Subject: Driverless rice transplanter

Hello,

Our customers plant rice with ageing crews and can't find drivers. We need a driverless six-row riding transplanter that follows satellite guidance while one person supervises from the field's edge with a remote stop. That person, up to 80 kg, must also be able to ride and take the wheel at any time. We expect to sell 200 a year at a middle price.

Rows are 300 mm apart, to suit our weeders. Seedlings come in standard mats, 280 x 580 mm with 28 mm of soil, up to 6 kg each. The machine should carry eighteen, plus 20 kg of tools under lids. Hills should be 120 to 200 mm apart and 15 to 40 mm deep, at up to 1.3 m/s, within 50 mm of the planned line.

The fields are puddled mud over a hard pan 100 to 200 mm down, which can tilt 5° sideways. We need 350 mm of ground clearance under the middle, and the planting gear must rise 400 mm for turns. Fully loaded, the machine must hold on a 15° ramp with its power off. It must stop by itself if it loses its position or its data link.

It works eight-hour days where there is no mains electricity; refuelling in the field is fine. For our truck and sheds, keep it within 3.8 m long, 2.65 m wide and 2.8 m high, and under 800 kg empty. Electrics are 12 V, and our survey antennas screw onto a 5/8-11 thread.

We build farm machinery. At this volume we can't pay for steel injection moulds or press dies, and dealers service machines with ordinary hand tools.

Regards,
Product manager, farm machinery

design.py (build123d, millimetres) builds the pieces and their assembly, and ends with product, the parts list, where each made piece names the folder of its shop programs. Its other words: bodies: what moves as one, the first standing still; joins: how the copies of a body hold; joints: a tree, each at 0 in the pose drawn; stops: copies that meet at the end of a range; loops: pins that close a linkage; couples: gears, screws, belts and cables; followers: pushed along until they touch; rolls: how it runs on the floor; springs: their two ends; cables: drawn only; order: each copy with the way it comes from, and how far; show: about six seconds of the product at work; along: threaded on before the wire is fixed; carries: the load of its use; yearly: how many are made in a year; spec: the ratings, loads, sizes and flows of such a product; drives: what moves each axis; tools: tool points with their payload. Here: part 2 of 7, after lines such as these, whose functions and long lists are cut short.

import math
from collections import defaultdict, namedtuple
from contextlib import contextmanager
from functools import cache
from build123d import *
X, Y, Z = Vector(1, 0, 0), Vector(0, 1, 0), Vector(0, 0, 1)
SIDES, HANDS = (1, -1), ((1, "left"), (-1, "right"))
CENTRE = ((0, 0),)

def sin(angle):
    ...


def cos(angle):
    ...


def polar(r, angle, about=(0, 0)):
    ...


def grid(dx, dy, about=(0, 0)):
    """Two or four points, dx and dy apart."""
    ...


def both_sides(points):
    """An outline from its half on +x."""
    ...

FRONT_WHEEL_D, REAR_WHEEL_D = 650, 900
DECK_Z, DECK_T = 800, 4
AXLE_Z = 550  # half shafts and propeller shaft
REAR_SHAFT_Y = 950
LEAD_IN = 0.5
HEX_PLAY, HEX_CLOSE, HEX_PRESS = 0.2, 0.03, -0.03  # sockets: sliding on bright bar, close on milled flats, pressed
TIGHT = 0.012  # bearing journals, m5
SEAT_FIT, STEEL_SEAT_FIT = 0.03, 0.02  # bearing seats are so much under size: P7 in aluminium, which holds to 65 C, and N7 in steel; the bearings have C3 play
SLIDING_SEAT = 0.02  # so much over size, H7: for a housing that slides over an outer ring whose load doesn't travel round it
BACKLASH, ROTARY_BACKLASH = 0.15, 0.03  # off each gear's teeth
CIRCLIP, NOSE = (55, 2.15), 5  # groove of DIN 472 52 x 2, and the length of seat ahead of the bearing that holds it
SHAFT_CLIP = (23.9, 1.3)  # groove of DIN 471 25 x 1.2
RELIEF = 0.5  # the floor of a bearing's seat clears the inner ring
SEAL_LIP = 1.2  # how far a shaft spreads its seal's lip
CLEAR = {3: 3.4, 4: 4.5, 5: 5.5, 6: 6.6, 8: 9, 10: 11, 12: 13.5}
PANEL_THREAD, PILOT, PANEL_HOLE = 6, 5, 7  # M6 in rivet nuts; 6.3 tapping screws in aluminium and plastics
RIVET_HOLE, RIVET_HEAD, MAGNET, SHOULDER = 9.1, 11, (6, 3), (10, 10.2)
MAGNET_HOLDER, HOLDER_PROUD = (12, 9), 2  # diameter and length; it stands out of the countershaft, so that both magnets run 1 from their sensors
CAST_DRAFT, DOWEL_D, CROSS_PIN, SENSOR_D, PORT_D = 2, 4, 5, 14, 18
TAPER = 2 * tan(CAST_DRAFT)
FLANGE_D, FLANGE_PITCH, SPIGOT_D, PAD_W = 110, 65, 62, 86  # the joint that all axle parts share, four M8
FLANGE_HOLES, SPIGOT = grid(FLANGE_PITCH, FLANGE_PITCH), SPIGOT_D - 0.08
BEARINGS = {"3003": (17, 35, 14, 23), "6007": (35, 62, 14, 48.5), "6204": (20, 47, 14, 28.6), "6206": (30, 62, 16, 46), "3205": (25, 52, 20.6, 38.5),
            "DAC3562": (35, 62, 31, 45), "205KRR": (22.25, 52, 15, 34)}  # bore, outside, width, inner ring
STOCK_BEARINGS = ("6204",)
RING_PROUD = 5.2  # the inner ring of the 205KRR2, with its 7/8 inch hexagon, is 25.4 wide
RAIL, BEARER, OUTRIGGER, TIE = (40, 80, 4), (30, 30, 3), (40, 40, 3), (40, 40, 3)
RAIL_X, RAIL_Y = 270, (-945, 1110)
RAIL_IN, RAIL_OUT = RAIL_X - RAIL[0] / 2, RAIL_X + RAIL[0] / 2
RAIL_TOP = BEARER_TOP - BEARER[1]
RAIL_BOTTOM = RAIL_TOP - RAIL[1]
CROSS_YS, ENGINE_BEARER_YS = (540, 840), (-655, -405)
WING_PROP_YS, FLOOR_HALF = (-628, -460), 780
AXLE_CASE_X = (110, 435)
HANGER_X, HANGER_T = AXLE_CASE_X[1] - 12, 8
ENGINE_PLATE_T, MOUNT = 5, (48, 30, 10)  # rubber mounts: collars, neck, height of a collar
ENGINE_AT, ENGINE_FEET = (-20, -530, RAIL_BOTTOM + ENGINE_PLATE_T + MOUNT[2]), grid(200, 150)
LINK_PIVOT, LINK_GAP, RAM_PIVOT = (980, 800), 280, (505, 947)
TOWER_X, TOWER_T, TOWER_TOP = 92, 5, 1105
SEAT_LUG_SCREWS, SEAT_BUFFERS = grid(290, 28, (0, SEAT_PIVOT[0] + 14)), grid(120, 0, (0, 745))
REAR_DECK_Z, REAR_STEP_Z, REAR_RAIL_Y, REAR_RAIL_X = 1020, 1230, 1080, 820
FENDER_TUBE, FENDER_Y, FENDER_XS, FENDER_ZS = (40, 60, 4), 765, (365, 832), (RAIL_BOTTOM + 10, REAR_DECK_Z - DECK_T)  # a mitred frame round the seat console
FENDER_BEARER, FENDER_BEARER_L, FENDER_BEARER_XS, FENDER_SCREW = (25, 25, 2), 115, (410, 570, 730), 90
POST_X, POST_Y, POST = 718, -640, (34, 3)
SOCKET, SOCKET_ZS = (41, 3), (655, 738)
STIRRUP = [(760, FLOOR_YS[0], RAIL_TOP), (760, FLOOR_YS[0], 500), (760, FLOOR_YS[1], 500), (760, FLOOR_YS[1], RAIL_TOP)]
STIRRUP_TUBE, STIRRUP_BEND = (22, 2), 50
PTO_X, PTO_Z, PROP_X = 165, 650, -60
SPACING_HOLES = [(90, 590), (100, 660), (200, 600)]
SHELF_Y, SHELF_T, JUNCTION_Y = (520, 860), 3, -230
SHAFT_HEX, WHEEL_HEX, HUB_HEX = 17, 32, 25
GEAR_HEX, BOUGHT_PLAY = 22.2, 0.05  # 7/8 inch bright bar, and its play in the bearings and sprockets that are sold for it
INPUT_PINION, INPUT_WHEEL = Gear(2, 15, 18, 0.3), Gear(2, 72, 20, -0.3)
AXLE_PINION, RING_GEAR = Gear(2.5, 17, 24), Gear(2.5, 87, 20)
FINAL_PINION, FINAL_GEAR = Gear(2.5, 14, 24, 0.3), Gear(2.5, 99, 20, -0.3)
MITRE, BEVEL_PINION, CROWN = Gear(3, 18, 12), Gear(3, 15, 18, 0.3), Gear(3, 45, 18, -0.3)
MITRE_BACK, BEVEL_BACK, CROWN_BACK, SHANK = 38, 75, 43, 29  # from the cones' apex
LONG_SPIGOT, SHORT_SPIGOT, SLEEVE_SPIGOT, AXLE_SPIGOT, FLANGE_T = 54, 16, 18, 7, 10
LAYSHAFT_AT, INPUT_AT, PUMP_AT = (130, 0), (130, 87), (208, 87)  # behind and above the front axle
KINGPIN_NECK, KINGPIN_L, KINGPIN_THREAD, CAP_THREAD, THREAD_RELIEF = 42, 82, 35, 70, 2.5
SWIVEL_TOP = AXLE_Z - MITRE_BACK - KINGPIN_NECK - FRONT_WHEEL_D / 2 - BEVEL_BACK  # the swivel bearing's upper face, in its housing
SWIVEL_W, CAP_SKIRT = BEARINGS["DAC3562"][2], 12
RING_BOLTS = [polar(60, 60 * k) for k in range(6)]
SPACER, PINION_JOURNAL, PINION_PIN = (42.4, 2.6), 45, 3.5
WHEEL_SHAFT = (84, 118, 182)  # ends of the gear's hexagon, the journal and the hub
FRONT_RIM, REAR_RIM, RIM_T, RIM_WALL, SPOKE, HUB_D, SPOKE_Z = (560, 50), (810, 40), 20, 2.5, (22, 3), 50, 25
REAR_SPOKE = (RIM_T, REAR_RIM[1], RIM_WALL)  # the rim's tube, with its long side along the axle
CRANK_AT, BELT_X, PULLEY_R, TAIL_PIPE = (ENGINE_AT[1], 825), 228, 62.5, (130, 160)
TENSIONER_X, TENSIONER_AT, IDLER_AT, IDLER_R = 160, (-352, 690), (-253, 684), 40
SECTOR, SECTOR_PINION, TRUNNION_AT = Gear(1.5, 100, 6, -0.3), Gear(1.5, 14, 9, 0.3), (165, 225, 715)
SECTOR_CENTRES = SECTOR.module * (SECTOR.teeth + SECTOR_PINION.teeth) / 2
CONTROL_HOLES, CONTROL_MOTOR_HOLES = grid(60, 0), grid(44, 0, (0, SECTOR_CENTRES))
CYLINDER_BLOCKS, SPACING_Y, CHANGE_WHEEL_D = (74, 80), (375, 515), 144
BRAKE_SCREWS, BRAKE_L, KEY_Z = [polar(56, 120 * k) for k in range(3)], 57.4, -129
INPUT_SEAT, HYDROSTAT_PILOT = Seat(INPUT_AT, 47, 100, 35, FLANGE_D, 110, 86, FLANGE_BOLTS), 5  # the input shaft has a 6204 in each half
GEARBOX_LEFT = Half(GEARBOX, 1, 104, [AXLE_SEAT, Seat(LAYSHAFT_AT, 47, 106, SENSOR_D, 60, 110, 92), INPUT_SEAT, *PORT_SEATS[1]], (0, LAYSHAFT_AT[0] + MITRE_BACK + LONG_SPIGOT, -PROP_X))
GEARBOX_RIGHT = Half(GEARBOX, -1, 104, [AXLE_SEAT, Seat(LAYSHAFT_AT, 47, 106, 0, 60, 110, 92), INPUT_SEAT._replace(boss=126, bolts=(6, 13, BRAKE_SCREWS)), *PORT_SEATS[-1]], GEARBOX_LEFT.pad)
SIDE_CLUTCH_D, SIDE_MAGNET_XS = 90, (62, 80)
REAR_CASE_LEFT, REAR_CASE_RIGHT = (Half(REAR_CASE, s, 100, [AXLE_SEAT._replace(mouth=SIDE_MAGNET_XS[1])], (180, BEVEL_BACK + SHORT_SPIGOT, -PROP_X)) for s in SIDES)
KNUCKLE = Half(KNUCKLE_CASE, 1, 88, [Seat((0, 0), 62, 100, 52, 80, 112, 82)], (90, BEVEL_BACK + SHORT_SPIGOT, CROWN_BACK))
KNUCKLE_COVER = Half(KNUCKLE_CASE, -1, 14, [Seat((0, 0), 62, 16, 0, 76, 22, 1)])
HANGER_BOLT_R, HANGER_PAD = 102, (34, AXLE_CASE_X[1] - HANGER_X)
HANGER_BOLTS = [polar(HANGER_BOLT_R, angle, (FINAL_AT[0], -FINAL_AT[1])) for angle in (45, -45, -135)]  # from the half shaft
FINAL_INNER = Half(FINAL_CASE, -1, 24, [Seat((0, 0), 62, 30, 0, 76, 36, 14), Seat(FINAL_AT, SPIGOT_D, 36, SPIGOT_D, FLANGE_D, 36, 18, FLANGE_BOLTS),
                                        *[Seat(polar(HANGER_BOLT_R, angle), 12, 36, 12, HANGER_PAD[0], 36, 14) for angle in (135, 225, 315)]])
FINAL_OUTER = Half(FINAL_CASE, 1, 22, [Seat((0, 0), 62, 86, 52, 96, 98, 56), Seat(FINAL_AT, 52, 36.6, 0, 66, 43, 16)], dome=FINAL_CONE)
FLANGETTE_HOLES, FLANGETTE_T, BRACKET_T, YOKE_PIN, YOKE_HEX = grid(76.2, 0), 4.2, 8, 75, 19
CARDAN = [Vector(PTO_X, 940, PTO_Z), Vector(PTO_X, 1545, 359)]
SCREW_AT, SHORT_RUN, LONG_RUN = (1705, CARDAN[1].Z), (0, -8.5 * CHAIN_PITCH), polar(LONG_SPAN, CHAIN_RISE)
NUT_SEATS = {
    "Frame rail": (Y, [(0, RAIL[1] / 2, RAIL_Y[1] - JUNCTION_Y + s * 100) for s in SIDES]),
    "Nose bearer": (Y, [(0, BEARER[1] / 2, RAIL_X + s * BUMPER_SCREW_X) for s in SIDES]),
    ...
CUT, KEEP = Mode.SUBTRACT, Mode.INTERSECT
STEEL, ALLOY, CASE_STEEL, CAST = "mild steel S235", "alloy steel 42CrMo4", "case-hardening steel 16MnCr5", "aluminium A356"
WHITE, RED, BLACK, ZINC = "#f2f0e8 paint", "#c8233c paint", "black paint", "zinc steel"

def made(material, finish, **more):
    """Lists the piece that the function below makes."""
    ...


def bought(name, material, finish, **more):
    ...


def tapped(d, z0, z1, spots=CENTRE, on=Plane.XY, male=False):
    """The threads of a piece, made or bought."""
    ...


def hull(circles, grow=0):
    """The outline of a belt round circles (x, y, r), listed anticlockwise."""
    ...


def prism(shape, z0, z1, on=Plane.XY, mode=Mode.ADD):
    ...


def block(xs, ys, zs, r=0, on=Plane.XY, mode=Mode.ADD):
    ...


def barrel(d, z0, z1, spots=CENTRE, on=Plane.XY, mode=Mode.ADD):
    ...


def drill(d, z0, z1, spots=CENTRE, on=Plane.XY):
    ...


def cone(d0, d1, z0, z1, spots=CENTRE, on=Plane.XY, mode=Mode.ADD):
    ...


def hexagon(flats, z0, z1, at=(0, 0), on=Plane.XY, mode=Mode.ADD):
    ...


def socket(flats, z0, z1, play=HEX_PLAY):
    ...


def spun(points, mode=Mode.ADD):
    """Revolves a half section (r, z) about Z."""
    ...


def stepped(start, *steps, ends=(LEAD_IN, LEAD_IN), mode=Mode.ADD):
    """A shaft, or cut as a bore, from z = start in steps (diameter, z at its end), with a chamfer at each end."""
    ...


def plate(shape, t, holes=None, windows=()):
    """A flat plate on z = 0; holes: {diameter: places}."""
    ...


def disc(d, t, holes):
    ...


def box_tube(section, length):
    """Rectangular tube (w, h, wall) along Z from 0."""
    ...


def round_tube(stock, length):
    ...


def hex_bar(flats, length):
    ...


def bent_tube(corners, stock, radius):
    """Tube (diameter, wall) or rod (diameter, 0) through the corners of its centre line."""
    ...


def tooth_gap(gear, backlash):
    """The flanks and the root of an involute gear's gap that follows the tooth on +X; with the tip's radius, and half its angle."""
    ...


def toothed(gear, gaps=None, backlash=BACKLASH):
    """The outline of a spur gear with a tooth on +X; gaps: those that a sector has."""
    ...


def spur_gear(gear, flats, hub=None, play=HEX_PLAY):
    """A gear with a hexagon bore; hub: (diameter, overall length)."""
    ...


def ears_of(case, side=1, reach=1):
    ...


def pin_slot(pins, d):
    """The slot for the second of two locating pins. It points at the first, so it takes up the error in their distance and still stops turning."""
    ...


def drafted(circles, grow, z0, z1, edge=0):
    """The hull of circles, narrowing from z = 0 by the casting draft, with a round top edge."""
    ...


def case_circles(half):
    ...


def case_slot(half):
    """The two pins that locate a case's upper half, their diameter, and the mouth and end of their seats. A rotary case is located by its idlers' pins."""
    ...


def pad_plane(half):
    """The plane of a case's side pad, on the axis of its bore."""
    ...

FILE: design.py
def case_room(half, below):
    """What the core leaves free in half a gear case, from that far below its joint face."""
    case, (foot, neck, rise) = half.case, half.dome
    floor = half.depth + rise - case.wall
    with BuildPart() as room:
        add(drafted(case_circles(half), 0, -below, floor - rise, 3))
        if rise:
            cone(foot - case.wall, neck - case.wall, floor - rise, floor)
        for s in half.seats:
            spot = [(s.at[0], s.at[1] * half.side)]
            if s.mouth < floor:
                cone(s.d + 2 * case.wall, s.d + 2 * case.wall + TAPER * (half.depth + rise - s.mouth), s.mouth, half.depth + rise, spot, mode=CUT)
            if s.d > 25:
                low, core = min(s.mouth, floor) - 1, s.d - 4
                cone(core, core - TAPER * (s.shoulder - 2 - low), low, s.shoulder - 2, spot)
        for circles, tip in half.posts:
            extrude(Plane.XY.offset(tip) * hull(circles), half.depth - tip, taper=-CAST_DRAFT, mode=CUT)
    return room.part


def case_outside(half, stock=0):
    """Half a gear case, still solid, with its joint face on z = 0 and its back upward; stock stands on the faces that are machined."""
    case, side = half.case, half.side
    with BuildPart() as part:
        add(drafted(case_circles(half), case.wall, -stock, half.depth, case.wall + 2))
        add([drafted([(*tip, case.screw + 2.5), (*root, case.screw + 4)], 0, -stock, case.ear) for tip, root in zip(ears_of(case, side), ears_of(case, side, -0.6))])
        if rise := half.dome[2]:
            cone(*half.dome[:2], half.depth, half.depth + rise)
        for s in half.seats:
            if s.top > half.depth:
                low, over = half.depth - case.wall - 3, stock * bool(s.through)
                cone(s.boss + TAPER * (s.top - low), s.boss - TAPER * over, low, s.top + over, [(s.at[0], s.at[1] * side)])
        for circles, height in half.lugs:
            add(drafted(circles, 0, -stock, height))
        if half.pad:
            angle, reach, height = half.pad
            top = height + PAD_W / 2
            back, out = reach - 32, reach - 2.5 + top * TAPER / 2
            add(Rot(0, 0, angle * side) * drafted([(x, s * PAD_W / 2, 4) for x, s in ((back, 1), (back, -1), (out, -1), (out, 1))], 0, -stock, top))
    return part.part


def case_half(half):
    """The casting, machined: seats with lead-ins, tapped flanges, and ears that are tapped in the lower half and spot-faced in the upper."""
    case, side = half.case, half.side
    with BuildPart() as part:
        add(case_outside(half))
        add(case_room(half, 1), mode=CUT)
        for s in half.seats:
            spot, mouth = [(s.at[0], s.at[1] * side)], min(s.mouth, half.depth + half.dome[2] - case.wall)
            bore = s.d + SLIDING_SEAT if s.sliding else s.d - SEAT_FIT * (s.d > 25)
            drill(bore, mouth - 1, s.shoulder, spot)
            if s.d > 25:
                cone(bore + 2 * LEAD_IN, bore, mouth, mouth + LEAD_IN, spot, mode=CUT)
            if s.d > max(25, s.through + 11):
                drill(s.d - 7, s.shoulder, s.shoulder + RELIEF, spot)
            if s.through and s.shoulder < s.top:
                drill(s.through, s.shoulder, s.top, spot)
            if s.bolts:
                d, depth, spots = s.bolts
                drill(d, s.top - depth, s.top, spots, Plane((*spot[0], 0)))
        drill(CLEAR[case.screw] if side > 0 else case.screw, 0, case.ear, ears_of(case, side)[case.dowels:])
        if case.dowels:
            drill(DOWEL_D, 0, case.ear, ears_of(case, side)[:case.dowels])
        if slot := case_slot(half):
            pins, d, mouth, end = slot
            prism(pin_slot(pins, d), mouth, end, mode=CUT)
        if side > 0:
            drill(2 * case.screw - 1, case.ear - 1, case.ear, ears_of(case)[case.dowels:])
        if half.pad:
            block((-PAD_W, PAD_W), (-2 * PAD_W, 2 * PAD_W), (0, 20), on=pad_plane(half), mode=CUT)
            drill(SPIGOT_D, -28, 0, on=pad_plane(half))
            cone(SPIGOT_D, SPIGOT_D + 2 * LEAD_IN, -LEAD_IN, 0, on=pad_plane(half), mode=CUT)
            drill(8, -30, 0, FLANGE_HOLES, pad_plane(half))
    return part.part


# Standard parts

HEX_HEADS = {5: (8, 3.5, 4.7), 6: (10, 4, 5.2), 8: (13, 5.3, 6.8), 10: (16, 6.4, 8.4), 12: (18, 7.5, 10.8)}  # across flats, head, nut


def make_cap_screw(d, length):
    with BuildPart() as part:
        stepped(-length, (d, 0), (1.5 * d + 1, d), ends=(0, 0))
        hexagon(round(0.8 * d), 0.45 * d, d, mode=CUT)
    return part.part


def make_button_screw(d, length):
    with BuildPart() as part:
        spun([(0, -length), (d / 2, -length), (d / 2, 0), (0.875 * d, 0), (0.875 * d, 0.1 * d), (0.72 * d, 0.3 * d), (0.38 * d, 0.55 * d), (0, 0.55 * d)])
        hexagon(0.6 * d, 0.2 * d, d, mode=CUT)
    return part.part


def make_bolt(d, length):
    with BuildPart() as part:
        barrel(d, -length, 0)
        hexagon(HEX_HEADS[d][0], 0, HEX_HEADS[d][1])
    return part.part


def make_nut(d):
    with BuildPart() as part:
        hexagon(HEX_HEADS[d][0], 0, HEX_HEADS[d][2])
        drill(d, 0, 2 * d)
    return part.part


def make_lock_nut(d):
    with BuildPart() as part:
        add(make_nut(d))
        barrel(0.94 * HEX_HEADS[d][0], 0, 1.1 * d + 0.4)
        drill(d, 0, 2 * d)
    return part.part


@bought("closed-end blind rivet nut M6, countersunk head, sheet 1.5-4.5", "steel", ZINC, threads=tapped(PANEL_THREAD, -6, -16))
def make_rivet_nut():
    with BuildPart() as part:
        spun([(0, -17.5), (RIVET_HOLE / 2, -17.5), (RIVET_HOLE / 2, (RIVET_HOLE - RIVET_HEAD) / 2), (RIVET_HEAD / 2, 0), (3.6, 0), (3.6, -6), (3, -6), (3, -16.5), (0, -16.5)])
    return part.part


def for_rivet_nuts(piece, name):
    """Drills and countersinks one wall at the piece's seats."""
    way, points = NUT_SEATS[name]
    with BuildPart() as part:
        add(piece)
        for seat in (Plane(point, z_dir=way) for point in points):
            drill(RIVET_HOLE, -6, 0, on=seat)
            cone(RIVET_HOLE, RIVET_HEAD + 2, (RIVET_HOLE - RIVET_HEAD) / 2, 1, on=seat, mode=CUT)
    return part.part


def make_tapping_screw(d, length):
    with BuildPart() as part:
        spun([(0, -length), (0.1 * d, -length), (d / 2, 0.8 * d - length), (d / 2, 0), (0.95 * d, 0), (0.95 * d, 0.48 * d), (0.63 * d, 0.83 * d), (0, 0.83 * d)])
        hexagon(0.6 * d, 0.4 * d, d, mode=CUT)
    return part.part


def make_spring_pin(d, length, wall=1, slot=0.6):
    """As driven in; free, it is 0.5 thicker."""
    with BuildPart() as pin:
        with Locations((0, 0, -length / 2)):
            Cylinder(d / 2, length)
            chamfer(pin.edges().filter_by(GeomType.CIRCLE), 1, 0.5 * wall)
            Cylinder(d / 2 - wall, length, mode=CUT)
        with Locations((0, -d / 2, -length / 2)):
            Box(slot, d, length, mode=CUT)
    return pin.part


def make_dowel(d, length):
    with BuildPart() as part:
        stepped(0, (d, length), ends=(0.3, 0.3))
    return part.part


def raceway(size):
    _, _, width, ring = BEARINGS[size]
    balls = [] if size in STOCK_BEARINGS else [(ring / 2, width / 2 - 3), (ring / 2 + 1.5, width / 2 - 2.5), (ring / 2 + 1.5, width / 2 + 2.5), (ring / 2, width / 2 + 3)]
    return [(ring / 2, 0.8), *balls, (ring / 2, width - 0.8)]


def make_inner_ring(size):
    bore, _, width, ring = BEARINGS[size]
    proud = RING_PROUD * (size == "205KRR")
    with BuildPart() as part:
        spun([(0, -proud), (ring / 2, -proud), *raceway(size), (ring / 2, width + proud), (0, width + proud)])
        (hexagon if proud else barrel)(bore, -proud, width + proud, mode=CUT)
    return part.part


def make_outer_ring(size):
    _, outside, width, ring = BEARINGS[size]
    lip = (outside + ring) / 4
    with BuildPart() as part:
        spun([(outside / 2, 0), (lip, 0), *[(r + 0.05, width / 2 + 1.01 * (z - width / 2)) for r, z in raceway(size)], (lip, width), (outside / 2, width)])
    return part.part


def pinion_seat(fit, *steps):
    """Bores the seat of a pinion's 3205 bearing from z = 0, with its circlip's groove before it and further steps behind."""
    stepped(-NOSE, (52 - fit, BEARINGS["3205"][2]), *steps, mode=CUT)
    drill(CIRCLIP[0], -CIRCLIP[1], 0)


@bought("bore circlip DIN 472 52 x 2, groove 55 x 2.15", "spring steel", "blackened steel", flexible=True)
def make_circlip():
    with BuildPart() as part:
        barrel(CIRCLIP[0], -2, 0)
        drill(47, -2, 0, [(0, 0.7)])
        barrel(6.6, -2, 0, eyes := grid(20, 0, (0, 21)))
        block((-7, 7), (0, 30), (-2, 0), mode=CUT)
        drill(2.5, -2, 0, eyes)
    return part.part


@bought("shaft circlip DIN 471 25 x 1.2, groove 23.9 x 1.3", "spring steel", "blackened steel", flexible=True)
def make_shaft_circlip():
    with BuildPart() as part:
        barrel(28.7, 0, 1.2, [(0, -0.6)])
        barrel(4.8, 0, 1.2, eyes := grid(6.6, 0, (0, 13.7)))
        drill(SHAFT_CLIP[0], 0, 1.2)
        block((-1, 1), (0, 20), (0, 1.2), mode=CUT)
        drill(2, 0, 1.2, eyes)
    return part.part


@bought("shoulder screw ISO 7379 10 x 10, M8", "steel", ZINC, threads=tapped(8, 0, -13, male=True))
def make_shoulder_screw():
    with BuildPart() as part:
        stepped(-13, (8, 0), (SHOULDER[0] - 0.04, SHOULDER[1]), (16, SHOULDER[1] + 7))
        hexagon(5, SHOULDER[1] + 3, SHOULDER[1] + 7, mode=CUT)
    return part.part


def make_seal(bore, outside, width):
    a, b, k = bore / 2, outside / 2, min(1, width / 7)
    with BuildPart() as part:
        spun([(a, 0), (b, 0), (b, width), (b - 1.5 * k, width), (b - 1.5 * k, 3 * k), (a + 2 * k, 3 * k), (a + 2 * k, width - k), (a - SEAL_LIP * k, width - 2 * k), (a - SEAL_LIP * k, k)])
    return part.part


def make_tube_plug(d, wall):
    with BuildPart() as part:
        stepped(-12, (d - 2 * wall + 0.6, 0), (d, 3), ends=(1, 1))
    return part.part


def make_bush(bore, outside, length):
    """A flanged bush: the flange, 2 thick, stands on z = 0."""
    with BuildPart() as part:
        stepped(2 - length, (outside, 0), (outside + 6, 2), ends=(0.3, 0))
        drill(bore, -length, 2)
    return part.part


# Frame

@made(STEEL, BLACK)
def make_frame_rail():
    return for_rivet_nuts(box_tube(RAIL, RAIL_Y[1] - RAIL_Y[0]), "Frame rail")


@made(STEEL, BLACK)
def make_cross_member():
    return box_tube(RAIL, 2 * RAIL_IN)


@made(STEEL, BLACK)
def make_engine_bearer():
    return box_tube(OUTRIGGER, 2 * RAIL_OUT)


@made(STEEL, BLACK)
def make_engine_plate():
    return plate([(x, y, 10) for x, y in both_sides([(135, -135), (135, 135)])], ENGINE_PLATE_T, {150: CENTRE, MOUNT[1]: ENGINE_FEET})


@made(STEEL, BLACK)
def make_tensioner_lug():
    y, z = ENGINE_BEARER_YS[1] + OUTRIGGER[0] / 2 - TENSIONER_AT[0], RAIL_BOTTOM - OUTRIGGER[1] - TENSIONER_AT[1]
    return plate([(y, z), (y + 20, z, 10), (32, -20, 20), (32, 32, 30), (y, 32, 25)], BRACKET_T, {CLEAR[10]: CENTRE})


@made(STEEL, BLACK)
def make_nose_bearer():
    return for_rivet_nuts(box_tube(BEARER, 2 * RAIL_X), "Nose bearer")


@made(STEEL, BLACK)
def make_wing_tip_prop():
    return box_tube(BEARER, 160)


@made(STEEL, BLACK)
def make_wing_bearer():
    """Those that only prop the deck lie on their backs, where the holes drain them."""
    return for_rivet_nuts(box_tube(BEARER, 506 - RAIL_IN), "Wing bearer")


@made("structural steel S355", BLACK)
def make_step_bearer():
    return for_rivet_nuts(box_tube(BEARER, 765 - RAIL_IN), "Step bearer")


@made("structural steel S355", BLACK)
def make_floor_bearer():
    return for_rivet_nuts(box_tube(BEARER, 2 * FLOOR_HALF), "Floor bearer")


@made(STEEL, BLACK)
def make_front_tube():
    return box_tube(BEARER, 730)


@made(STEEL, BLACK)
def make_lashing_eye():
    return plate(hull([(0, 0, 24), (-52, 70, 24)]), 6, {26: [(-52, 70)]})


@made(STEEL, BLACK)
def make_rack_outrigger():
    """Its end is notched to the socket, and welded all round."""
    reach = POST_X - RAIL_OUT
    return drilled(box_tube(OUTRIGGER, reach - 8), (SOCKET[0], -30, 30, [(0, reach)], Plane.XZ))


@made(STEEL, BLACK)
def make_rack_socket():
    with BuildPart() as part:
        add(round_tube(SOCKET, SOCKET_ZS[1] - SOCKET_ZS[0]))
        drill(CLEAR[8], -30, 30, [(0, 18), (0, 62)], Plane.XZ)
    return part.part


@made(STEEL, BLACK)
def make_step_prop():
    return plate([(0, 0), (170, 0, 20), (230, 90), (230, 104), (130, 104), (130, 32, 10), (0, 32)], 5)


@made(STEEL, BLACK)
def make_axle_outrigger():
    return box_tube(RAIL, HANGER_X - HANGER_T - RAIL_OUT)


def hanger(back, holes, *windows):
    """It takes three of the axle flange's screws; the axle comes in from below and ahead."""
    top = RAIL_TOP - AXLE_Z
    edge = [(-54, 14, 4), *back, (28, top, 3), (-28, top, 3), (-54, 70, 20)]
    return plate(edge, HANGER_T, {CLEAR[8]: FLANGE_HOLES[1:], **holes}, [hull([(0, 0, 37.5), (-80, -80, 37.5)]), *windows])


@made("structural steel S355", BLACK)
def make_axle_hanger():
    return hanger([(14, -54, 4), (54, -54, 20), (54, 70, 20)], {})


@made("structural steel S355", BLACK)
def make_rear_hanger():
    """It reaches round the wheel's shaft, where three M12 take the final case's reaction."""
    (back, high), (_, low), (front, _) = HANGER_BOLTS
    window = [(front + 22, low + 16, 15), (back - 16, low + 16, 15), (back - 16, high - 8, 15), (85, high + 10, 15), (front + 22, -75, 15)]
    return hanger([(front - 20, -48), (front - 20, low - 20, 20), (back + 20, low - 20, 20), (back + 20, high + 14, 20), (62, 90, 60)], {CLEAR[12]: HANGER_BOLTS}, window)


@made("structural steel S355", BLACK)
def make_hanger_pad():
    return disc(*HANGER_PAD, {CLEAR[12]: CENTRE})


@made(STEEL, BLACK)
def make_tower_plate():
    y, z = LINK_PIVOT
    edge = [(520, RAIL_TOP), (y + 32, RAIL_TOP, 20), (y + 32, TOWER_TOP + 8, 25), (900, TOWER_TOP + 8), (880, TOWER_TOP), (425, TOWER_TOP), (425, 900, 20), (520, 810, 20)]
    return plate(edge, TOWER_T, {20.2: [(y, z), (y, z + LINK_GAP)], SENSOR_D: [(y, z + 50)]}, [[(575, 815, 30), (925, 815, 30), (925, 1060, 30), (490, 1060, 30), (490, 900, 30)]])


@made(STEEL, BLACK)
def make_tower_tie():
    return box_tube(TIE, 2 * TOWER_X)


@made(STEEL, BLACK)
def make_ram_lug():
    return plate([(-35, -20), (22, -20, 18), (22, 20, 18), (-35, 20)], 8, {20.2: CENTRE})


@made(STEEL, BLACK)
def make_seat_plate():
    return plate([(x, y, 8) for x, y in both_sides([(160, 406), (160, 465), (104, 490), (104, 770)])], 6, {8: SEAT_LUG_SCREWS + SEAT_BUFFERS}, [hull([(0, 510, 65), (0, 650, 65)])])


@made(STEEL, BLACK)
def make_rear_post():
    return box_tube(BEARER, REAR_STEP_Z - DECK_T - OUTRIGGER[1] - RAIL_TOP)


@made(STEEL, BLACK)
def make_rear_bearer():
    return for_rivet_nuts(box_tube(OUTRIGGER, 1600), "Rear bearer")


def mitred(length, start, end):
    """A tube of the fender's frame, of that length on its axis; start, end: whether that end is cut at 45 degrees."""
    over = FENDER_TUBE[1]
    with BuildPart() as part:
        add(Pos(0, 0, -over) * box_tube(FENDER_TUBE, length + 2 * over))
        split(bisect_by=Plane((0, 0, 0), z_dir=(0, start, 1)), keep=Keep.TOP)
        split(bisect_by=Plane((0, 0, length), z_dir=(0, end, 1)), keep=Keep.BOTTOM)
    return part.part


@made("structural steel S355", BLACK)
def make_fender_stub():
    return mitred(FENDER_XS[0] + FENDER_TUBE[1] / 2 - RAIL_OUT, 0, 1)


@made("structural steel S355", BLACK)
def make_fender_post():
    return mitred(FENDER_ZS[1] - FENDER_ZS[0] - FENDER_TUBE[1], 1, 1)


@made("structural steel S355", BLACK)
def make_fender_bracket():
    """Carries the rear deck on six bearers, and the side rail's front foot on its tip."""
    return mitred(FENDER_XS[1] - FENDER_XS[0] - FENDER_TUBE[1] / 2, 1, 0)


@made(STEEL, BLACK)
def make_fender_bearer():
    return for_rivet_nuts(box_tube(FENDER_BEARER, FENDER_BEARER_L), "Fender bearer")


@made(STEEL, BLACK)
def make_stirrup():
    return bent_tube(STIRRUP, STIRRUP_TUBE, STIRRUP_BEND)


@made(STEEL, BLACK)
def make_spacing_box_hanger():
    return plate([(70, 570, 10), (230, 570, 10), (230, RAIL_TOP - 20), (70, RAIL_TOP - 20)], 5, {CLEAR[8]: SPACING_HOLES, 44: [(PTO_X, PTO_Z)]})


@made(STEEL, BLACK)
def make_bearing_hanger():
    return plate([(x, y, 8) for x, y in both_sides([(58, -42), (58, 95)])], BRACKET_T, {CLEAR[8]: FLANGETTE_HOLES, 58: CENTRE})


@made(STEEL, BLACK)
def make_shelf():
    """One for the tank and one for the battery."""
    return for_rivet_nuts(plate([(x, y, 8) for x, y in both_sides([(70, SHELF_Y[0]), (70, SHELF_Y[1])])], SHELF_T, {90: [(0, sum(SHELF_Y) / 2)]}), "Shelf")


# Gear cases

@made(CAST, "aluminium")
def make_gearbox_left():
    """A recess behind the input shaft's bearing centres the hydrostatic unit."""
    return drilled(case_half(GEARBOX_LEFT), (SPIGOT_D, INPUT_SEAT.top - HYDROSTAT_PILOT, INPUT_SEAT.top, [INPUT_AT]))


@made(CAST, "aluminium")
def make_gearbox_right():
    return case_half(GEARBOX_RIGHT)


@made(CAST, "aluminium")
def make_rear_case_left():
    return case_half(REAR_CASE_LEFT)


@made(CAST, "aluminium")
def make_rear_case_right():
    return case_half(REAR_CASE_RIGHT)


@made(CAST, "aluminium")
def make_knuckle():
    return case_half(KNUCKLE)


@made(CAST, "aluminium")
def make_knuckle_cover():
    return case_half(KNUCKLE_COVER)


@made(CAST, "aluminium")
def make_final_case_inner():
    return case_half(FINAL_INNER)


@made(CAST, "aluminium")
def make_final_case_outer():
    return case_half(FINAL_OUTER)


def axle_casting(stock=0):
    """The axle case without its core."""
    length, lean = AXLE_CASE_X[1] - AXLE_CASE_X[0], stock / 2.5
    half = lambda spigot: [(0, -spigot - stock - 2 * lean), (SPIGOT / 2 + stock, -spigot - stock + lean), (SPIGOT / 2 + stock, -stock - lean), (FLANGE_D / 2, lean - stock), (FLANGE_D / 2, 13.5), (34, 16, 2)]
    with BuildPart() as part:
        spun(half(AXLE_SPIGOT) + [(r, length - z, *corner) for r, z, *corner in half(AXLE_SPIGOT + NOSE)[::-1]])
    return part.part


@made(CAST, "aluminium")
def make_axle_case():
    """Its inner end holds the oil seal, its outer end the pinion's bearing."""
    length = AXLE_CASE_X[1] - AXLE_CASE_X[0]
    end = length + AXLE_SPIGOT
    with BuildPart() as part:
        add(axle_casting())
        spun(axle_core(AXLE_SPIGOT + NOSE), CUT)
        for z in (12, length - 17):
            spun([(37, z), (60, z), (60, z + 5), (37, z + 5)], CUT)
        stepped(-AXLE_SPIGOT, (52, 1.5), ends=(LEAD_IN, 0), mode=CUT)
        stepped(end - BEARINGS["3205"][2], (52 - SEAT_FIT, end + NOSE), ends=(0, LEAD_IN), mode=CUT)
        drill(CIRCLIP[0], end, end + CIRCLIP[1])
        drill(CLEAR[8], 0, length, FLANGE_HOLES)
    return part.part


def axle_core(beyond):
    length = AXLE_CASE_X[1] - AXLE_CASE_X[0]
    half = [(0, -beyond), (22, -beyond), (22, 20), (28, 34)]
    return half + [(r, length - z) for r, z in half[::-1]]


HEAD_PAD = Plane((-MITRE_BACK - AXLE_SPIGOT, 0, MITRE_BACK + SLEEVE_SPIGOT), Z, -X)


def head_casting(stock=0):
    with BuildPart() as part:
        add(drafted([(35, 35, 11), (-35, 35, 11), (-35, -35, 11), (35, -35, 11)], 0, -stock, 19))
        add(drafted([(0, 0, 41), (-42.5, 40, 8), (-42.5, -40, 8)], 0, -stock, 102, 4))
    return part.part


@made(CAST, "aluminium")
def make_axle_head():
    """Turns the drive down into the kingpin."""
    with BuildPart() as part:
        add(head_casting())
        block((-60, 60), (-60, 60), (0, 20), on=HEAD_PAD, mode=CUT)
        stepped(0, (SPIGOT_D, 89), ends=(LEAD_IN, 0), mode=CUT)
        drill(8, 0, 19, FLANGE_HOLES)
        drill(SPIGOT_D, HEAD_PAD.origin.X, 0, on=HEAD_PAD)
        cone(SPIGOT_D, SPIGOT_D + 2 * LEAD_IN, -LEAD_IN, 0, on=HEAD_PAD, mode=CUT)
        drill(8, -20, 0, FLANGE_HOLES, HEAD_PAD)
    return part.part


def carrier(spigot):
    """Holds a bevel pinion on its double-row bearing, with a seal behind it."""
    length = max(spigot + FLANGE_T, SHANK + 1)
    with BuildPart() as part:
        stepped(-NOSE, (SPIGOT, spigot), (FLANGE_D, spigot + FLANGE_T), *[(SPIGOT_D, length)] * (length > spigot + FLANGE_T))
        pinion_seat(SEAT_FIT, (40, length))
        drill(CLEAR[8], spigot, length, FLANGE_HOLES)
    return part.part


@made("aluminium 6061-T6", "aluminium")
def make_long_carrier():
    return carrier(LONG_SPIGOT)


@made("aluminium 6061-T6", "aluminium")
def make_short_carrier():
    return carrier(SHORT_SPIGOT)


@made(ALLOY, "steel", threads=tapped(KINGPIN_THREAD, KINGPIN_L, KINGPIN_NECK + SWIVEL_W, male=True))
def make_kingpin():
    """A nut clamps the swivel bearing's inner rings against its shoulder."""
    end = KINGPIN_NECK + SWIVEL_W - 0.5
    with BuildPart() as part:
        stepped(-NOSE, (SPIGOT, SLEEVE_SPIGOT), (FLANGE_D, SLEEVE_SPIGOT + FLANGE_T), (40, KINGPIN_NECK), (35 + TIGHT, end - THREAD_RELIEF), (KINGPIN_THREAD - 2.3, end), (KINGPIN_THREAD, KINGPIN_L))
        pinion_seat(STEEL_SEAT_FIT, (44, BEARINGS["3205"][2] + RELIEF), (27, SHANK + 1), (22, KINGPIN_L))
        drill(CLEAR[8], SLEEVE_SPIGOT, SHANK, FLANGE_HOLES)
    return part.part


@bought("self-locking slotted shaft nut M35 x 1.5, 52 x 8", "steel", ZINC, threads=tapped(KINGPIN_THREAD, 0, 8))
def make_kingpin_nut():
    with BuildPart() as part:
        stepped(0, (44, 1), (52, 8), ends=(0, LEAD_IN))
        drill(KINGPIN_THREAD, 0, 8)
        for k in range(4):
            block((24, 27), (-2.5, 2.5), (0, 8), on=Plane(spin(90 * k)), mode=CUT)
    return part.part


@made("steel C45", ZINC, threads=tapped(CAP_THREAD, SWIVEL_TOP - 0.5, SWIVEL_TOP - CAP_SKIRT, male=True))
def make_swivel_housing():
    """It slides over the bearing, which stands 0.5 proud of it, so that the cap clamps the outer ring."""
    foot = SWIVEL_TOP - CAP_SKIRT
    with BuildPart() as part:
        stepped(-NOSE, (SPIGOT, SHORT_SPIGOT), (FLANGE_D, SHORT_SPIGOT + FLANGE_T), (76, foot - THREAD_RELIEF), (CAP_THREAD - 2.3, foot), (CAP_THREAD, SWIVEL_TOP - 0.5))
        pinion_seat(STEEL_SEAT_FIT, (47, 28), (55, SWIVEL_TOP - SWIVEL_W), (62 + SLIDING_SEAT, SWIVEL_TOP - 0.5))
        drill(CLEAR[8], SHORT_SPIGOT, SHANK, FLANGE_HOLES)
    return part.part


@made("steel C45", ZINC, threads=tapped(CAP_THREAD, -CAP_SKIRT, -THREAD_RELIEF))
def make_swivel_cap():
    """A union nut, drawn with a pin spanner: the knuckle hangs by it on the swivel bearing. It holds the mud seal."""
    with BuildPart() as part:
        stepped(-CAP_SKIRT, (84, -2), (76, 11))
        stepped(-CAP_SKIRT, (CAP_THREAD, 0), (55, 11), mode=CUT)
        drill(CAP_THREAD + 0.4, -THREAD_RELIEF, 0)
        for s in SIDES:
            drill(5, s * 37.5, s * 43, [(0, -7)], Plane.XZ)
    return part.part


# Gears and shafts

def plate_gear(gear, hole_d, hole_r, flats=0):
    """A large gear from plate, with six lightening holes."""
    with BuildPart() as part:
        prism(toothed(gear), 0, gear.width)
        drill(hole_d, 0, gear.width, [polar(hole_r, 30 + 60 * k) for k in range(6)])
        if flats:
            socket(flats, 0, gear.width)
    return part.part


def key_outline(play=0):
    return hull([(0, KEY_Z + s * 6, 3 + play) for s in SIDES])


@made(CASE_STEEL, "steel")
def make_input_shaft():
    """Its pinion runs between two bearings; the hexagon takes only the torque."""
    inner, outer = INPUT_SEAT.mouth, INPUT_SEAT.shoulder
    with BuildPart() as part:
        stepped(-141, (19.98, -outer), (20 + TIGHT, -inner), (24, inner), (20 + TIGHT, outer), ends=(LEAD_IN, 0))
        prism(toothed(INPUT_PINION), 3, 3 + INPUT_PINION.width)
        hexagon(SHAFT_HEX, outer, 135)
        prism(key_outline(), 6.5, 11, Plane.YZ, CUT)
    return part.part

@bought("parallel key DIN 6885 A 6 x 6 x 18", "steel", "steel")
def make_brake_key():
    with BuildPart() as part:
        prism(key_outline(-0.01), 6.5, 12.5, Plane.YZ)
    return part.part


@made(CASE_STEEL, "steel")
def make_input_wheel():
    return plate_gear(INPUT_WHEEL, 32, 42, GEAR_HEX)


@made(CASE_STEEL, "steel")
def make_axle_pinion():
    return spur_gear(AXLE_PINION, GEAR_HEX)


@made(CASE_STEEL, "steel")
def make_ring_gear():
    with BuildPart() as part:
        add(plate_gear(RING_GEAR, 34, 79))
        drill(100, 0, RING_GEAR.width)
        drill(8, 0, RING_GEAR.width, RING_BOLTS)
    return part.part


@made(ALLOY, "steel")
def make_layshaft():
    with BuildPart() as part:
        hexagon(GEAR_HEX, -92, 92)
        stepped(-105, (20 + TIGHT, 105))
        drill(MAGNET_HOLDER[0], 105 - MAGNET_HOLDER[1], 105)
    return part.part


@made(CASE_STEEL, "steel")
def make_final_pinion():
    """It runs in a bearing on each side of its teeth."""
    with BuildPart() as part:
        stepped(-SHANK, (25 + TIGHT, 0), (30, PINION_JOURNAL), (25 + TIGHT, PINION_JOURNAL + 20))
        prism(toothed(FINAL_PINION), 17, 17 + FINAL_PINION.width)
        socket(SHAFT_HEX, -SHANK, PINION_JOURNAL + 20)
        drill(CROSS_PIN, -20, 20, [(0, PINION_PIN)], Plane.XZ)
    return part.part


@made(CASE_STEEL, "steel")
def make_final_gear():
    return plate_gear(FINAL_GEAR, 62, 76, WHEEL_HEX)


@made(ALLOY, "steel")
def make_wheel_shaft():
    gear, journal, end = WHEEL_SHAFT
    with BuildPart() as part:
        hexagon(WHEEL_HEX, 0, gear)
        stepped(-15, (30 + TIGHT, journal), ends=(LEAD_IN, 0))
        hexagon(HUB_HEX, journal, end - 1)
        drill(10, end - 23, end)
    return part.part


@made(STEEL, "steel")
def make_short_spacer():
    return round_tube(SPACER, 4)


@made(STEEL, "steel")
def make_long_spacer():
    return round_tube(SPACER, 60)


@made(STEEL, ZINC)
def make_end_washer():
    return disc(38, 4, {CLEAR[10]: CENTRE})


@made(ALLOY, "steel")
def make_half_shaft():
    return hex_bar(SHAFT_HEX, AXLE_CASE_X[1] + AXLE_SPIGOT - 79)


@made(ALLOY, "steel")
def make_kingpin_shaft():
    return hex_bar(SHAFT_HEX, AXLE_Z - FRONT_WHEEL_D / 2 - MITRE_BACK - BEVEL_BACK + 1)


@made(ALLOY, ZINC)
def make_propeller_shaft():
    return hex_bar(SHAFT_HEX, REAR_SHAFT_Y - LAYSHAFT_AT[0] - MITRE_BACK - BEVEL_BACK + 1)


@made(ALLOY, ZINC)
def make_take_off_shaft():
    return hex_bar(SHAFT_HEX, SPACING_Y[0] + 30 - LAYSHAFT_AT[0] - MITRE_BACK)


# Bevel gears come from the gear cutter in lapped pairs, case-hardened, with their backs ground to the mounting distance.
# The wheels slip at 300 N m in front and 700 behind, which puts 425 MPa on the roots of the kingpins' mitres and less on all others.
BEVEL = "straight bevel gear, case-hardened 58 HRC, module 3, {} teeth, {}"


def bevel_gear(gear, mate, hub, back, gap_at=0, rim=6):
    """Its cones meet at the origin, and its back is at z = back; gap_at: the bearing of a gap."""
    r, angle = gear.module * gear.teeth / 2, math.degrees(math.atan2(gear.teeth, mate.teeth))
    slant = r / sin(angle)
    heel = lambda h, scale=1: (scale * (r + h * cos(angle)), scale * (slant * cos(angle) - h * sin(angle)))
    toe, top, spur = 1 - gear.width / slant, gear.module * (1 + gear.shift), gear._replace(teeth=gear.teeth / cos(angle))
    spun([(0, heel(-6, toe)[1]), heel(-6, toe), heel(top, toe), heel(top), heel(-rim), (hub, heel(-rim)[1]), (hub, back), (0, back)])
    flanks, tip, half = tooth_gap(spur, BACKLASH)
    mouth = Wire.make_polygon([polar(tip, half), polar(tip + 3, 180 / spur.teeth), polar(tip, 360 / spur.teeth - half)], False)
    on_back_cone = Pos(0, 0, slant / cos(angle)) * Rot(0, angle, 0) * spin(-180 / spur.teeth) * Wire([*flanks, *mouth.edges()])
    gap = Solid.make_loft([on_back_cone.scale(size, about=(0, 0, 0)) for size in (toe - 0.05, 1.05)], ruled=True)
    add([spin(gap_at + 360 * k / gear.teeth) * gap for k in range(gear.teeth)], mode=CUT)


def shanked(gear, mate, back):
    with BuildPart() as part:
        bevel_gear(gear, mate, 16, back)
        stepped(back, (25 + TIGHT, back + SHANK), ends=(0, LEAD_IN))
        socket(SHAFT_HEX, back - 1, back + SHANK)
    return part.part


@bought(BEVEL.format(MITRE.teeth, "shank 25"), CASE_STEEL, "steel")
def make_mitre_pinion():
    return shanked(MITRE, MITRE, MITRE_BACK)


@bought(BEVEL.format(BEVEL_PINION.teeth, "shank 25"), CASE_STEEL, "steel")
def make_bevel_pinion():
    return shanked(BEVEL_PINION, CROWN, BEVEL_BACK)


@bought(BEVEL.format(MITRE.teeth, "hexagon bore 7/8 inch"), CASE_STEEL, "steel")
def make_mitre_wheel():
    with BuildPart() as part:
        bevel_gear(MITRE, MITRE, 18, MITRE_BACK, 90)
        barrel(31, -32, 27)
        socket(GEAR_HEX, -32, MITRE_BACK)
    return part.part


@bought(BEVEL.format(MITRE.teeth, "solid shank 25 with hexagon end 19"), CASE_STEEL, "steel")
def make_planting_pinion():
    """A circlip holds it in its bearing, and the cardan's yoke is pinned on its end."""
    journal, pin = MITRE_BACK + BEARINGS["3205"][2], SCREW_AT[0] - CARDAN[1].Y - YOKE_PIN
    with BuildPart() as part:
        bevel_gear(MITRE, MITRE, 16, MITRE_BACK)
        stepped(MITRE_BACK, (25 + TIGHT, journal), (SHAFT_CLIP[0], journal + SHAFT_CLIP[1]), (25, pin - 16), ends=(0, LEAD_IN))
        hexagon(YOKE_HEX, pin - 16, pin + 18)
        drill(CROSS_PIN, -20, 20, [(0, pin)], Plane.XZ)
    return part.part


@bought(BEVEL.format(CROWN.teeth, "hexagon bore 32"), CASE_STEEL, "steel")
def make_crown_wheel():
    with BuildPart() as part:
        bevel_gear(CROWN, BEVEL_PINION, 22.5, CROWN_BACK, -90, 12)
        barrel(45, CROWN_BACK - WHEEL_SHAFT[0], 25)
        socket(WHEEL_HEX, -50, 50)
    return part.part


def axle_trunnions():
    """Journals for bearings and oil seals, and blind sockets for the half shafts."""
    end = AXLE_CASE_X[0] + 2
    stepped(-end, (30 + TIGHT, -87), (42, 87), (30 + TIGHT, end), ends=(1, 1))
    for s in SIDES:
        socket(SHAFT_HEX, s * 79, s * end)


SIDE_CLUTCHES = "case-hardened crown wheel, module 3, 45 teeth, with two spring-applied tooth clutches, 160 N m, 12 V 24 W"


@bought(SIDE_CLUTCHES, CASE_STEEL, "steel", grams=4400)
def make_clutch_crown_wheel():
    """Past 20 degrees of lock the controller opens the inner wheel's clutch."""
    with BuildPart() as crown:
        bevel_gear(CROWN, BEVEL_PINION, 40, CROWN_BACK, rim=12)
    with BuildPart() as part:
        axle_trunnions()
        add(Pos(0, 0, PROP_X) * crown.part)
        for s in SIDES:
            barrel(SIDE_CLUTCH_D, s * 30, s * (SIDE_MAGNET_XS[0] - 0.3))
    return part.part


@bought(SIDE_CLUTCHES, "steel", "blackened steel", grams=650)
def make_side_clutch_magnet():
    """It stands still, with its spigot in the mouth of the bearing's seat."""
    with BuildPart() as part:
        stepped(SIDE_MAGNET_XS[0], (SIDE_CLUTCH_D, SIDE_MAGNET_XS[1]), (SPIGOT_D, SIDE_MAGNET_XS[1] + 6.5))
        drill(42.6, 0, 100)
    return part.part


@made("aluminium 5052-H32", "aluminium")
def make_rear_case_lid():
    """The side clutches' leads leave through it."""
    return plate([(x, y, 10) for x, y in both_sides([(PAD_W / 2, -PAD_W / 2), (PAD_W / 2, PAD_W / 2)])], FLANGE_T, {CLEAR[8]: FLANGE_HOLES, PORT_D: CENTRE})


@bought("bevel differential with 12 V lock, 400 N m", "steel", "steel", grams=4300)
def make_differential():
    with BuildPart() as part:
        axle_trunnions()
        spun([(20, -76), (50, -76, 20), (50, -32), (70, -32), (70, -20), (49.98, -20), (49.98, 0), (40, 14), (20, 14)])
        drill(CLEAR[8], -32, -20, RING_BOLTS)
    return part.part


# Wheels

@made("steel C45", BLACK)
def make_wheel_hub():
    end = WHEEL_SHAFT[2] - WHEEL_SHAFT[1] - SPOKE_Z
    with BuildPart() as part:
        stepped(-SPOKE_Z, (HUB_D, end))
        socket(HUB_HEX, -SPOKE_Z, end, HEX_CLOSE)
    return part.part


@made(STEEL, BLACK)
def make_spoke_plate():
    return plate([(*polar(125 if k % 2 == 0 else 62, 30 * k), 14 if k % 2 == 0 else 30) for k in range(12)], 3, {HUB_D + 0.4: CENTRE})


@made(STEEL, BLACK)
def make_front_spoke():
    return round_tube(SPOKE, (FRONT_RIM[0] - HUB_D) / 2 - RIM_T - 0.3)


@made("structural steel S355", BLACK)
def make_rear_spoke():
    """Its foot is notched to the hub."""
    tube = box_tube(REAR_SPOKE, (REAR_RIM[0] - HUB_D) / 2 - RIM_T + 2.8)
    return drilled(Pos(0, 0, -3) * tube, (HUB_D, -HUB_D, HUB_D, [(0, -HUB_D / 2)], Plane.XZ))


def rim(d, width):
    """A hoop of rectangular tube; 4.3 kN between two rear spokes bend it with 95 MPa."""
    with BuildPart() as part:
        with BuildSketch(Plane.XZ), Locations(((d - RIM_T) / 2, 0)):
            RectangleRounded(RIM_T, width, 2 * RIM_WALL)
            RectangleRounded(RIM_T - 2 * RIM_WALL, width - 2 * RIM_WALL, RIM_WALL, mode=CUT)
        revolve(axis=Axis.Z)
    return part.part


@made(STEEL, BLACK)
def make_front_rim():
    return rim(*FRONT_RIM)


@made(STEEL, BLACK)
def make_rear_rim():
    return rim(*REAR_RIM)


def tyre(bore, d, width, lugs):
    """A solid ring with rows of lugs: (count, first angle, width, thickness, depth under the tread)."""
    a, b = bore / 2, d / 2
    with BuildPart() as part:
        spun([(a, -0.36 * width), (a + 12, -width / 2), (b - 18, -0.25 * width), (b - 18, 0.25 * width), (a + 12, width / 2), (a, 0.36 * width)])
        for count, first, span, t, sunk in lugs:
            with BuildPart(mode=Mode.PRIVATE) as lug:
                prism([(a + 4, -span / 2), (b - sunk - 12, -span / 2), (b - sunk + 1, -0.3 * span), (b - sunk + 1, 0.3 * span), (b - sunk - 12, span / 2), (a + 4, span / 2)], -t / 2, t / 2, Plane.XZ)
            add([Rot(0, 0, first + 360 * k / count) * lug.part for k in range(count)])
        barrel(d, -100, 100, mode=KEEP)
    return part.part


@bought("solid rubber paddy tyre 650 x 78", "rubber NR", "#26262a rubber")
def make_front_tyre():
    return tyre(FRONT_RIM[0] + 0.1, FRONT_WHEEL_D, 70, [(24, 0, 78, 30, 0)])


@bought("lugged rubber paddy tyre 900 x 50", "rubber NR", "#26262a rubber")
def make_rear_tyre():
    return tyre(REAR_RIM[0] + 0.1, REAR_WHEEL_D, 50, [(24, 0, 54, 36, 0), (12, 7.5, 120, 14, 8)])


# Engine and hydrostatic drive
ENGINE = "V-twin petrol engine, 624 cc, 14 kW at 3600 rpm, with starter motor, 12 V 40 A generator and silencer"
HYDROSTAT = "hydrostatic variable-speed reducer, 18 cc, with 10 L/min gear pump and oil filter"
CONTROL_MOTOR = "worm gear motor 12 V 20 W, 2.5 N m, 40 rpm, with absolute encoder and pinion"
BRAKE = "spring-applied brake 20 N m, 12 V 30 W, bore 20, 128 x 57.4, flange, sealed"
SPACING_BOX = "five-step hill-spacing gearbox, ratios 0.33 to 0.56, with 12 V planting clutch and slip clutch"
CRANK = Plane((0, 0, CRANK_AT[1] - ENGINE_AT[2]), Y, X)


def keyed_end(z0, z1, on=Plane.XY, spot=(0, 0)):
    """A 25 mm shaft end with its 8 x 7 key."""
    barrel(25, z0, z1, [spot], on)
    block((spot[0], spot[0] + 15.5), (spot[1] - 4, spot[1] + 4), (z1 - 24, z1), on=on)


@bought(ENGINE, "aluminium", "#55595e paint", grams=44000, threads=tapped(10, 0, 20, ENGINE_FEET))
def make_engine():
    with BuildPart() as part:
        block((-120, 120), (-95, 95), (0, 22), 12)
        prism(hull([(0, 0, 105), (-50, -85, 30), (50, -85, 30)]), -95, 190, CRANK)
        barrel(290, -175, -95, [(0, 15)], CRANK)
        barrel(190, -190, -175, [(0, 15)], CRANK)
        for s in SIDES:
            bank = Plane(Pos(30 + 15 * s, 0, CRANK.origin.Z) * Rot(45 * s, 0, 0))
            barrel(84, 90, 190, on=bank)
            for z in range(112, 184, 12):
                block((-62, 62), (-56, 56), (z, z + 4), 18, bank)
            block((-52, 52), (-45, 45), (186, 228), 16, bank)
        block((-100, 80), (-60, 60), (220, 364), 30)
        barrel(96, -90, 170, [(140, -50)], CRANK)
        barrel(28, -100, 60, [TAIL_PIPE])
        drill(25, -100, 0, [TAIL_PIPE])
        drill(25.2, 100, 200, on=CRANK)
        drill(10, 0, 20, ENGINE_FEET)
    return part.part


@bought(ENGINE, "steel", "steel")
def make_crankshaft():
    with BuildPart() as part:
        keyed_end(100, BELT_X + 12 - ENGINE_AT[0], CRANK)
    return part.part


def belt_groove(r):
    return [(r + 3.5, -9.4), (r - 13, -4), (r - 13, 4), (r + 3.5, 9.4)]


@bought("V-pulley SPB 125, bore 25 with keyway", "cast iron", "blackened steel")
def make_pulley():
    with BuildPart() as part:
        spun([(12.5 - TIGHT, -12), (PULLEY_R + 3.5, -12), *belt_groove(PULLEY_R), (PULLEY_R + 3.5, 12), (42, 12), (40, 0), (26, 0), (24, 12), (12.5 - TIGHT, 12)])
        block((0, 15.8), (-4, 4), (-12, 12), mode=CUT)
    return part.part


@bought("cogged wedge belt XPB 1920", "rubber CR", "black rubber")
def make_drive_belt():
    """The idler bends its slack run inward."""
    front, rear = wheels = CRANK_AT, (PUMP_AT[0], AXLE_Z + PUMP_AT[1])
    tight = 90 + math.degrees(math.atan2(rear[1] - front[1], rear[0] - front[0]))
    slack = [math.degrees(math.atan2(z - IDLER_AT[1], y - IDLER_AT[0]) - s * math.acos((PULLEY_R + 3 + IDLER_R) / math.dist((y, z), IDLER_AT))) for s, (y, z) in zip(SIDES, wheels)]
    with BuildPart() as part:
        for grow, mode in ((3, Mode.ADD), (-8, CUT)):
            r, bend = PULLEY_R + grow, IDLER_R + 3 - grow
            with BuildSketch():
                with BuildLine():
                    Line(polar(r, tight, front), polar(r, tight, rear))
                    for wheel, outward, angle in zip(wheels, (180, 0), slack):
                        ThreePointArc(polar(r, tight, wheel), polar(r, outward, wheel), polar(-r, angle, wheel))
                        Line(polar(-r, angle, wheel), polar(bend, angle, IDLER_AT))
                    CenterArc(IDLER_AT, bend, slack[0], slack[1] - slack[0])
                make_face()
            extrude(amount=5.6, both=True, mode=mode)
    return part.part


TENSIONER = "rubber-spring belt tensioner, size 18, arm 100, 350 N, with flat roller 80"


@bought(TENSIONER, "steel", BLACK, grams=700, threads=tapped(10, TENSIONER_X, TENSIONER_X + 35, [TENSIONER_AT]))
def make_tensioner():
    """It is turned on its bolt to load the spring, and takes up 28 mm of belt."""
    with BuildPart() as part:
        barrel(58, TENSIONER_X, BELT_X - 25, [TENSIONER_AT])
        prism(hull([(*TENSIONER_AT, 22), (*IDLER_AT, 14)]), BELT_X - 25, BELT_X - 18)
        barrel(12, BELT_X - 18, BELT_X + 10, [IDLER_AT])
        barrel(24, BELT_X - 5, BELT_X + 5, [IDLER_AT])
        drill(10, TENSIONER_X, TENSIONER_X + 35, [TENSIONER_AT])
    return part.part


@bought(TENSIONER, "steel", ZINC, grams=350)
def make_tensioner_roller():
    with BuildPart() as part:
        stepped(-14, (2 * IDLER_R, 14))
        stepped(-14, (12.1, -5.1), (24.1, 5.1), (12.1, 14), ends=(0, 0), mode=CUT)
    return part.part


@bought("centre-bonded rubber engine mount 48 x 25, with steel sleeve 10 and end washers", "rubber NR", "black rubber", grams=90)
def make_engine_mount():
    d, neck, collar = MOUNT
    with BuildPart() as part:
        stepped(0, (d, collar), (neck, collar + ENGINE_PLATE_T), (neck + 8, 2 * collar + ENGINE_PLATE_T), ends=(1, 3))
        drill(10.4, 0, 30)
    return part.part


HYDROSTAT_TOP = Plane((TRUNNION_AT[1], TRUNNION_AT[2] - AXLE_Z, TRUNNION_AT[0]), Z, Y)


@bought(HYDROSTAT, "aluminium", "#3c4046 paint", grams=8500, threads=tapped(6, 0, -14, CONTROL_HOLES, HYDROSTAT_TOP))
def make_hydrostat():
    (u, v), top, bolts = INPUT_AT, TRUNNION_AT[2] - AXLE_Z, grid(FLANGE_PITCH, FLANGE_PITCH, INPUT_AT)
    with BuildPart() as part:
        prism([(u - 44, v - 44, 10), (PUMP_AT[0] + 55, v - 44, 20), (PUMP_AT[0] + 55, top, 15), (u + 30, top, 20), (u - 44, v + 46, 10)], 110, 210)
        barrel(SPIGOT, 110.5 - HYDROSTAT_PILOT, 110, [INPUT_AT])
        drill(30.2, 104, 170, [INPUT_AT])
        drill(25.2, 150, 210, [PUMP_AT])
        for d, spot in zip(CYLINDER_BLOCKS, (INPUT_AT, PUMP_AT)):
            drill(d + 2, 139.8, 170.2, [spot])
        drill(CLEAR[8], 110, 120, bolts)
        drill(15, 120, 210, bolts)
        drill(20.2, -25, 0, on=HYDROSTAT_TOP)
        drill(6, -14, 0, CONTROL_HOLES, HYDROSTAT_TOP)
    return part.part


@bought(HYDROSTAT, "steel", "steel")
def make_pump_shaft():
    with BuildPart() as part:
        keyed_end(150, BELT_X + 12, spot=PUMP_AT)
        barrel(CYLINDER_BLOCKS[1], 140, 170, [PUMP_AT])
    return part.part


@bought(HYDROSTAT, "steel", "steel")
def make_hydrostat_output():
    with BuildPart() as part:
        barrel(30, 104, 170)
        barrel(CYLINDER_BLOCKS[0], 140, 170)
        socket(SHAFT_HEX, 104, 135.2)
    return part.part


@bought(HYDROSTAT, "steel", "steel", threads=tapped(10, 16, -4))
def make_swash_trunnion():
    with BuildPart() as part:
        barrel(20, -25, 12)
        block((-7, 7), (-7, 7), (12, 17), 2)
        drill(10, -4, 17)
    return part.part


@made(STEEL, ZINC)
def make_control_bracket():
    return plate([(x, y, 10) for x, y in both_sides([(40, -22), (40, SECTOR_CENTRES + 26)])], 4, {CLEAR[6]: CONTROL_HOLES + CONTROL_MOTOR_HOLES, 27: [(0, 0), (0, SECTOR_CENTRES)]})


@made("steel C45", ZINC)
def make_control_plate():
    """The toothed sector on the swash plate's trunnion."""
    with BuildPart() as part:
        prism(toothed(SECTOR, range(-8, 8)), 0, SECTOR.width)
        block((-7.1, 7.1), (-7.1, 7.1), (0, SECTOR.width), 1, mode=CUT)
    return part.part


@bought(CONTROL_MOTOR, "aluminium", "black paint", grams=900, threads=tapped(6, 0, -14, grid(44, 0)))
def make_travel_motor():
    with BuildPart() as part:
        barrel(64, -38, 0)
        barrel(34, -125, 0, [(12, -19)], Plane.YZ)
        drill(12.2, -25, 0)
        drill(6, -14, 0, grid(44, 0))
    return part.part


@bought(CONTROL_MOTOR, "steel", "steel")
def make_travel_motor_pinion():
    with BuildPart() as part:
        barrel(12, -25, 11)
        prism(toothed(SECTOR_PINION), 11, 11 + SECTOR_PINION.width)
    return part.part


@bought(BRAKE, "steel", "blackened steel", grams=3200)
def make_brake():
    with BuildPart() as part:
        stepped(0, (128, BRAKE_L), ends=(0, 2))
        stepped(0, (34.4, 8.9), (96, 18.1), (34.4, 31.5), ends=(0, 0), mode=CUT)
        drill(6.4, 0, BRAKE_L, BRAKE_SCREWS)
    return part.part


@bought(BRAKE, "steel", "steel", grams=255)
def make_brake_rotor():
    with BuildPart() as part:
        stepped(9, (95, 18), (34, 29), ends=(0, 0))
        drill(20, 9, 29)
        block((0, 12.8), (-3, 3), (9, 29), mode=CUT)
    return part.part


PORT_THREAD = tapped(PORT_D, 0, -12, male=True)


def port_fitting(bore, *steps):
    with BuildPart() as part:
        stepped(-12, (PORT_D, 0), *steps)
        hexagon(24, 0, 7)
        drill(bore, -12, 40)
    return part.part


@bought("hose barb fitting M18x1.5 with captive seal and hose clip, hose 13 mm", "brass", "brass", threads=PORT_THREAD)
def make_hose_tail():
    return port_fitting(10, *[(d, z + dz) for z in range(12, 36, 7) for d, dz in ((13, 0), (14.3, 2))])


@bought("breather M18x1.5 with captive seal and sintered filter", "brass", "brass", threads=PORT_THREAD)
def make_breather():
    return port_fitting(3, (14, 10), (22, 20))


@bought("oil-tight cable gland M18x1.5, cable 4 to 8 mm", "brass", "chrome", threads=PORT_THREAD)
def make_cable_gland():
    return port_fitting(5, (16, 10), (22, 24))


@bought("screw plug M18x1.5 with captive seal, hexagon socket 8", "steel", ZINC, threads=PORT_THREAD)
def make_screw_plug():
    with BuildPart() as part:
        stepped(-12, (PORT_D, 0), (23, 4))
        hexagon(8, -3.5, 4, mode=CUT)
    return part.part


@bought(SPACING_BOX, "aluminium", "aluminium", grams=6000, threads=tapped(8, 0, 24, SPACING_HOLES))
def make_spacing_gearbox():
    shafts = [(-PROP_X, AXLE_Z), (PTO_X, PTO_Z)]
    with BuildPart() as part:
        prism(hull([(*p, CHANGE_WHEEL_D / 2 + 6) for p in shafts]), 0, SPACING_Y[1] - SPACING_Y[0])
        fillet(part.edges().group_by(Axis.Z)[-1], 10)
        drill(30.2, 70, 140, shafts[:1])
        drill(34.2, 0, 70, shafts[1:])
        drill(CHANGE_WHEEL_D + 3, 64.8, 75.2, shafts)
        drill(8, 0, 24, SPACING_HOLES)
    return part.part


def hollow_shaft(d, flats):
    with BuildPart() as part:
        stepped(0, (d, 65), (CHANGE_WHEEL_D, 75))
        socket(flats, 0, 30)
    return part.part


@bought(SPACING_BOX, "steel", "steel")
def make_spacing_input():
    return hollow_shaft(30, SHAFT_HEX)


@bought(SPACING_BOX, "steel", "steel")
def make_spacing_output():
    return hollow_shaft(34, GEAR_HEX)


def sensor():
    with BuildPart() as part:
        stepped(-4, (SENSOR_D, 0), (22, 18), (10, 28))
        hexagon(24, 0, 6)
    return part.part


@bought("Hall angle and speed sensor, 5 V, output 0.3 to 3 V, M14 x 1 stub, IP67", "PA6-GF30", "black plastic", grams=40, threads=tapped(SENSOR_D, 0, -4, male=True))
def make_angle_sensor():
    return sensor()


@bought("analogue inductive sensor, 5 V, output 0.3 to 3 V, M14 x 1 stub, IP67", "PA6-GF30", "black plastic", grams=40, threads=tapped(SENSOR_D, 0, -4, male=True))
def make_vane_sensor():
    return sensor()


@bought("MAGNET 6x3", "steel", "chrome")
def make_sensor_magnet():
    """Magnetised across its diameter."""
    return disc(*MAGNET, {})


@made("brass C360", "brass")
def make_magnet_holder():
    """Keeps the shaft's steel away from the magnet's poles."""
    d, length = MAGNET_HOLDER
    with BuildPart() as part:
        stepped(-length, (d - 0.06, 0))
        drill(MAGNET[0] + 0.1, -MAGNET[1], 0)
    return part.part


# Steering
BOOSTER = "hydraulic steering booster, 80 cc, with 25 bar relief"
STEERING_MOTOR = "hollow-shaft steering servo motor, 12 V 120 W, 10 N m, 100 rpm, with CAN driver and encoder"
ROD_END = "sealed rod end M12 with wide ball"
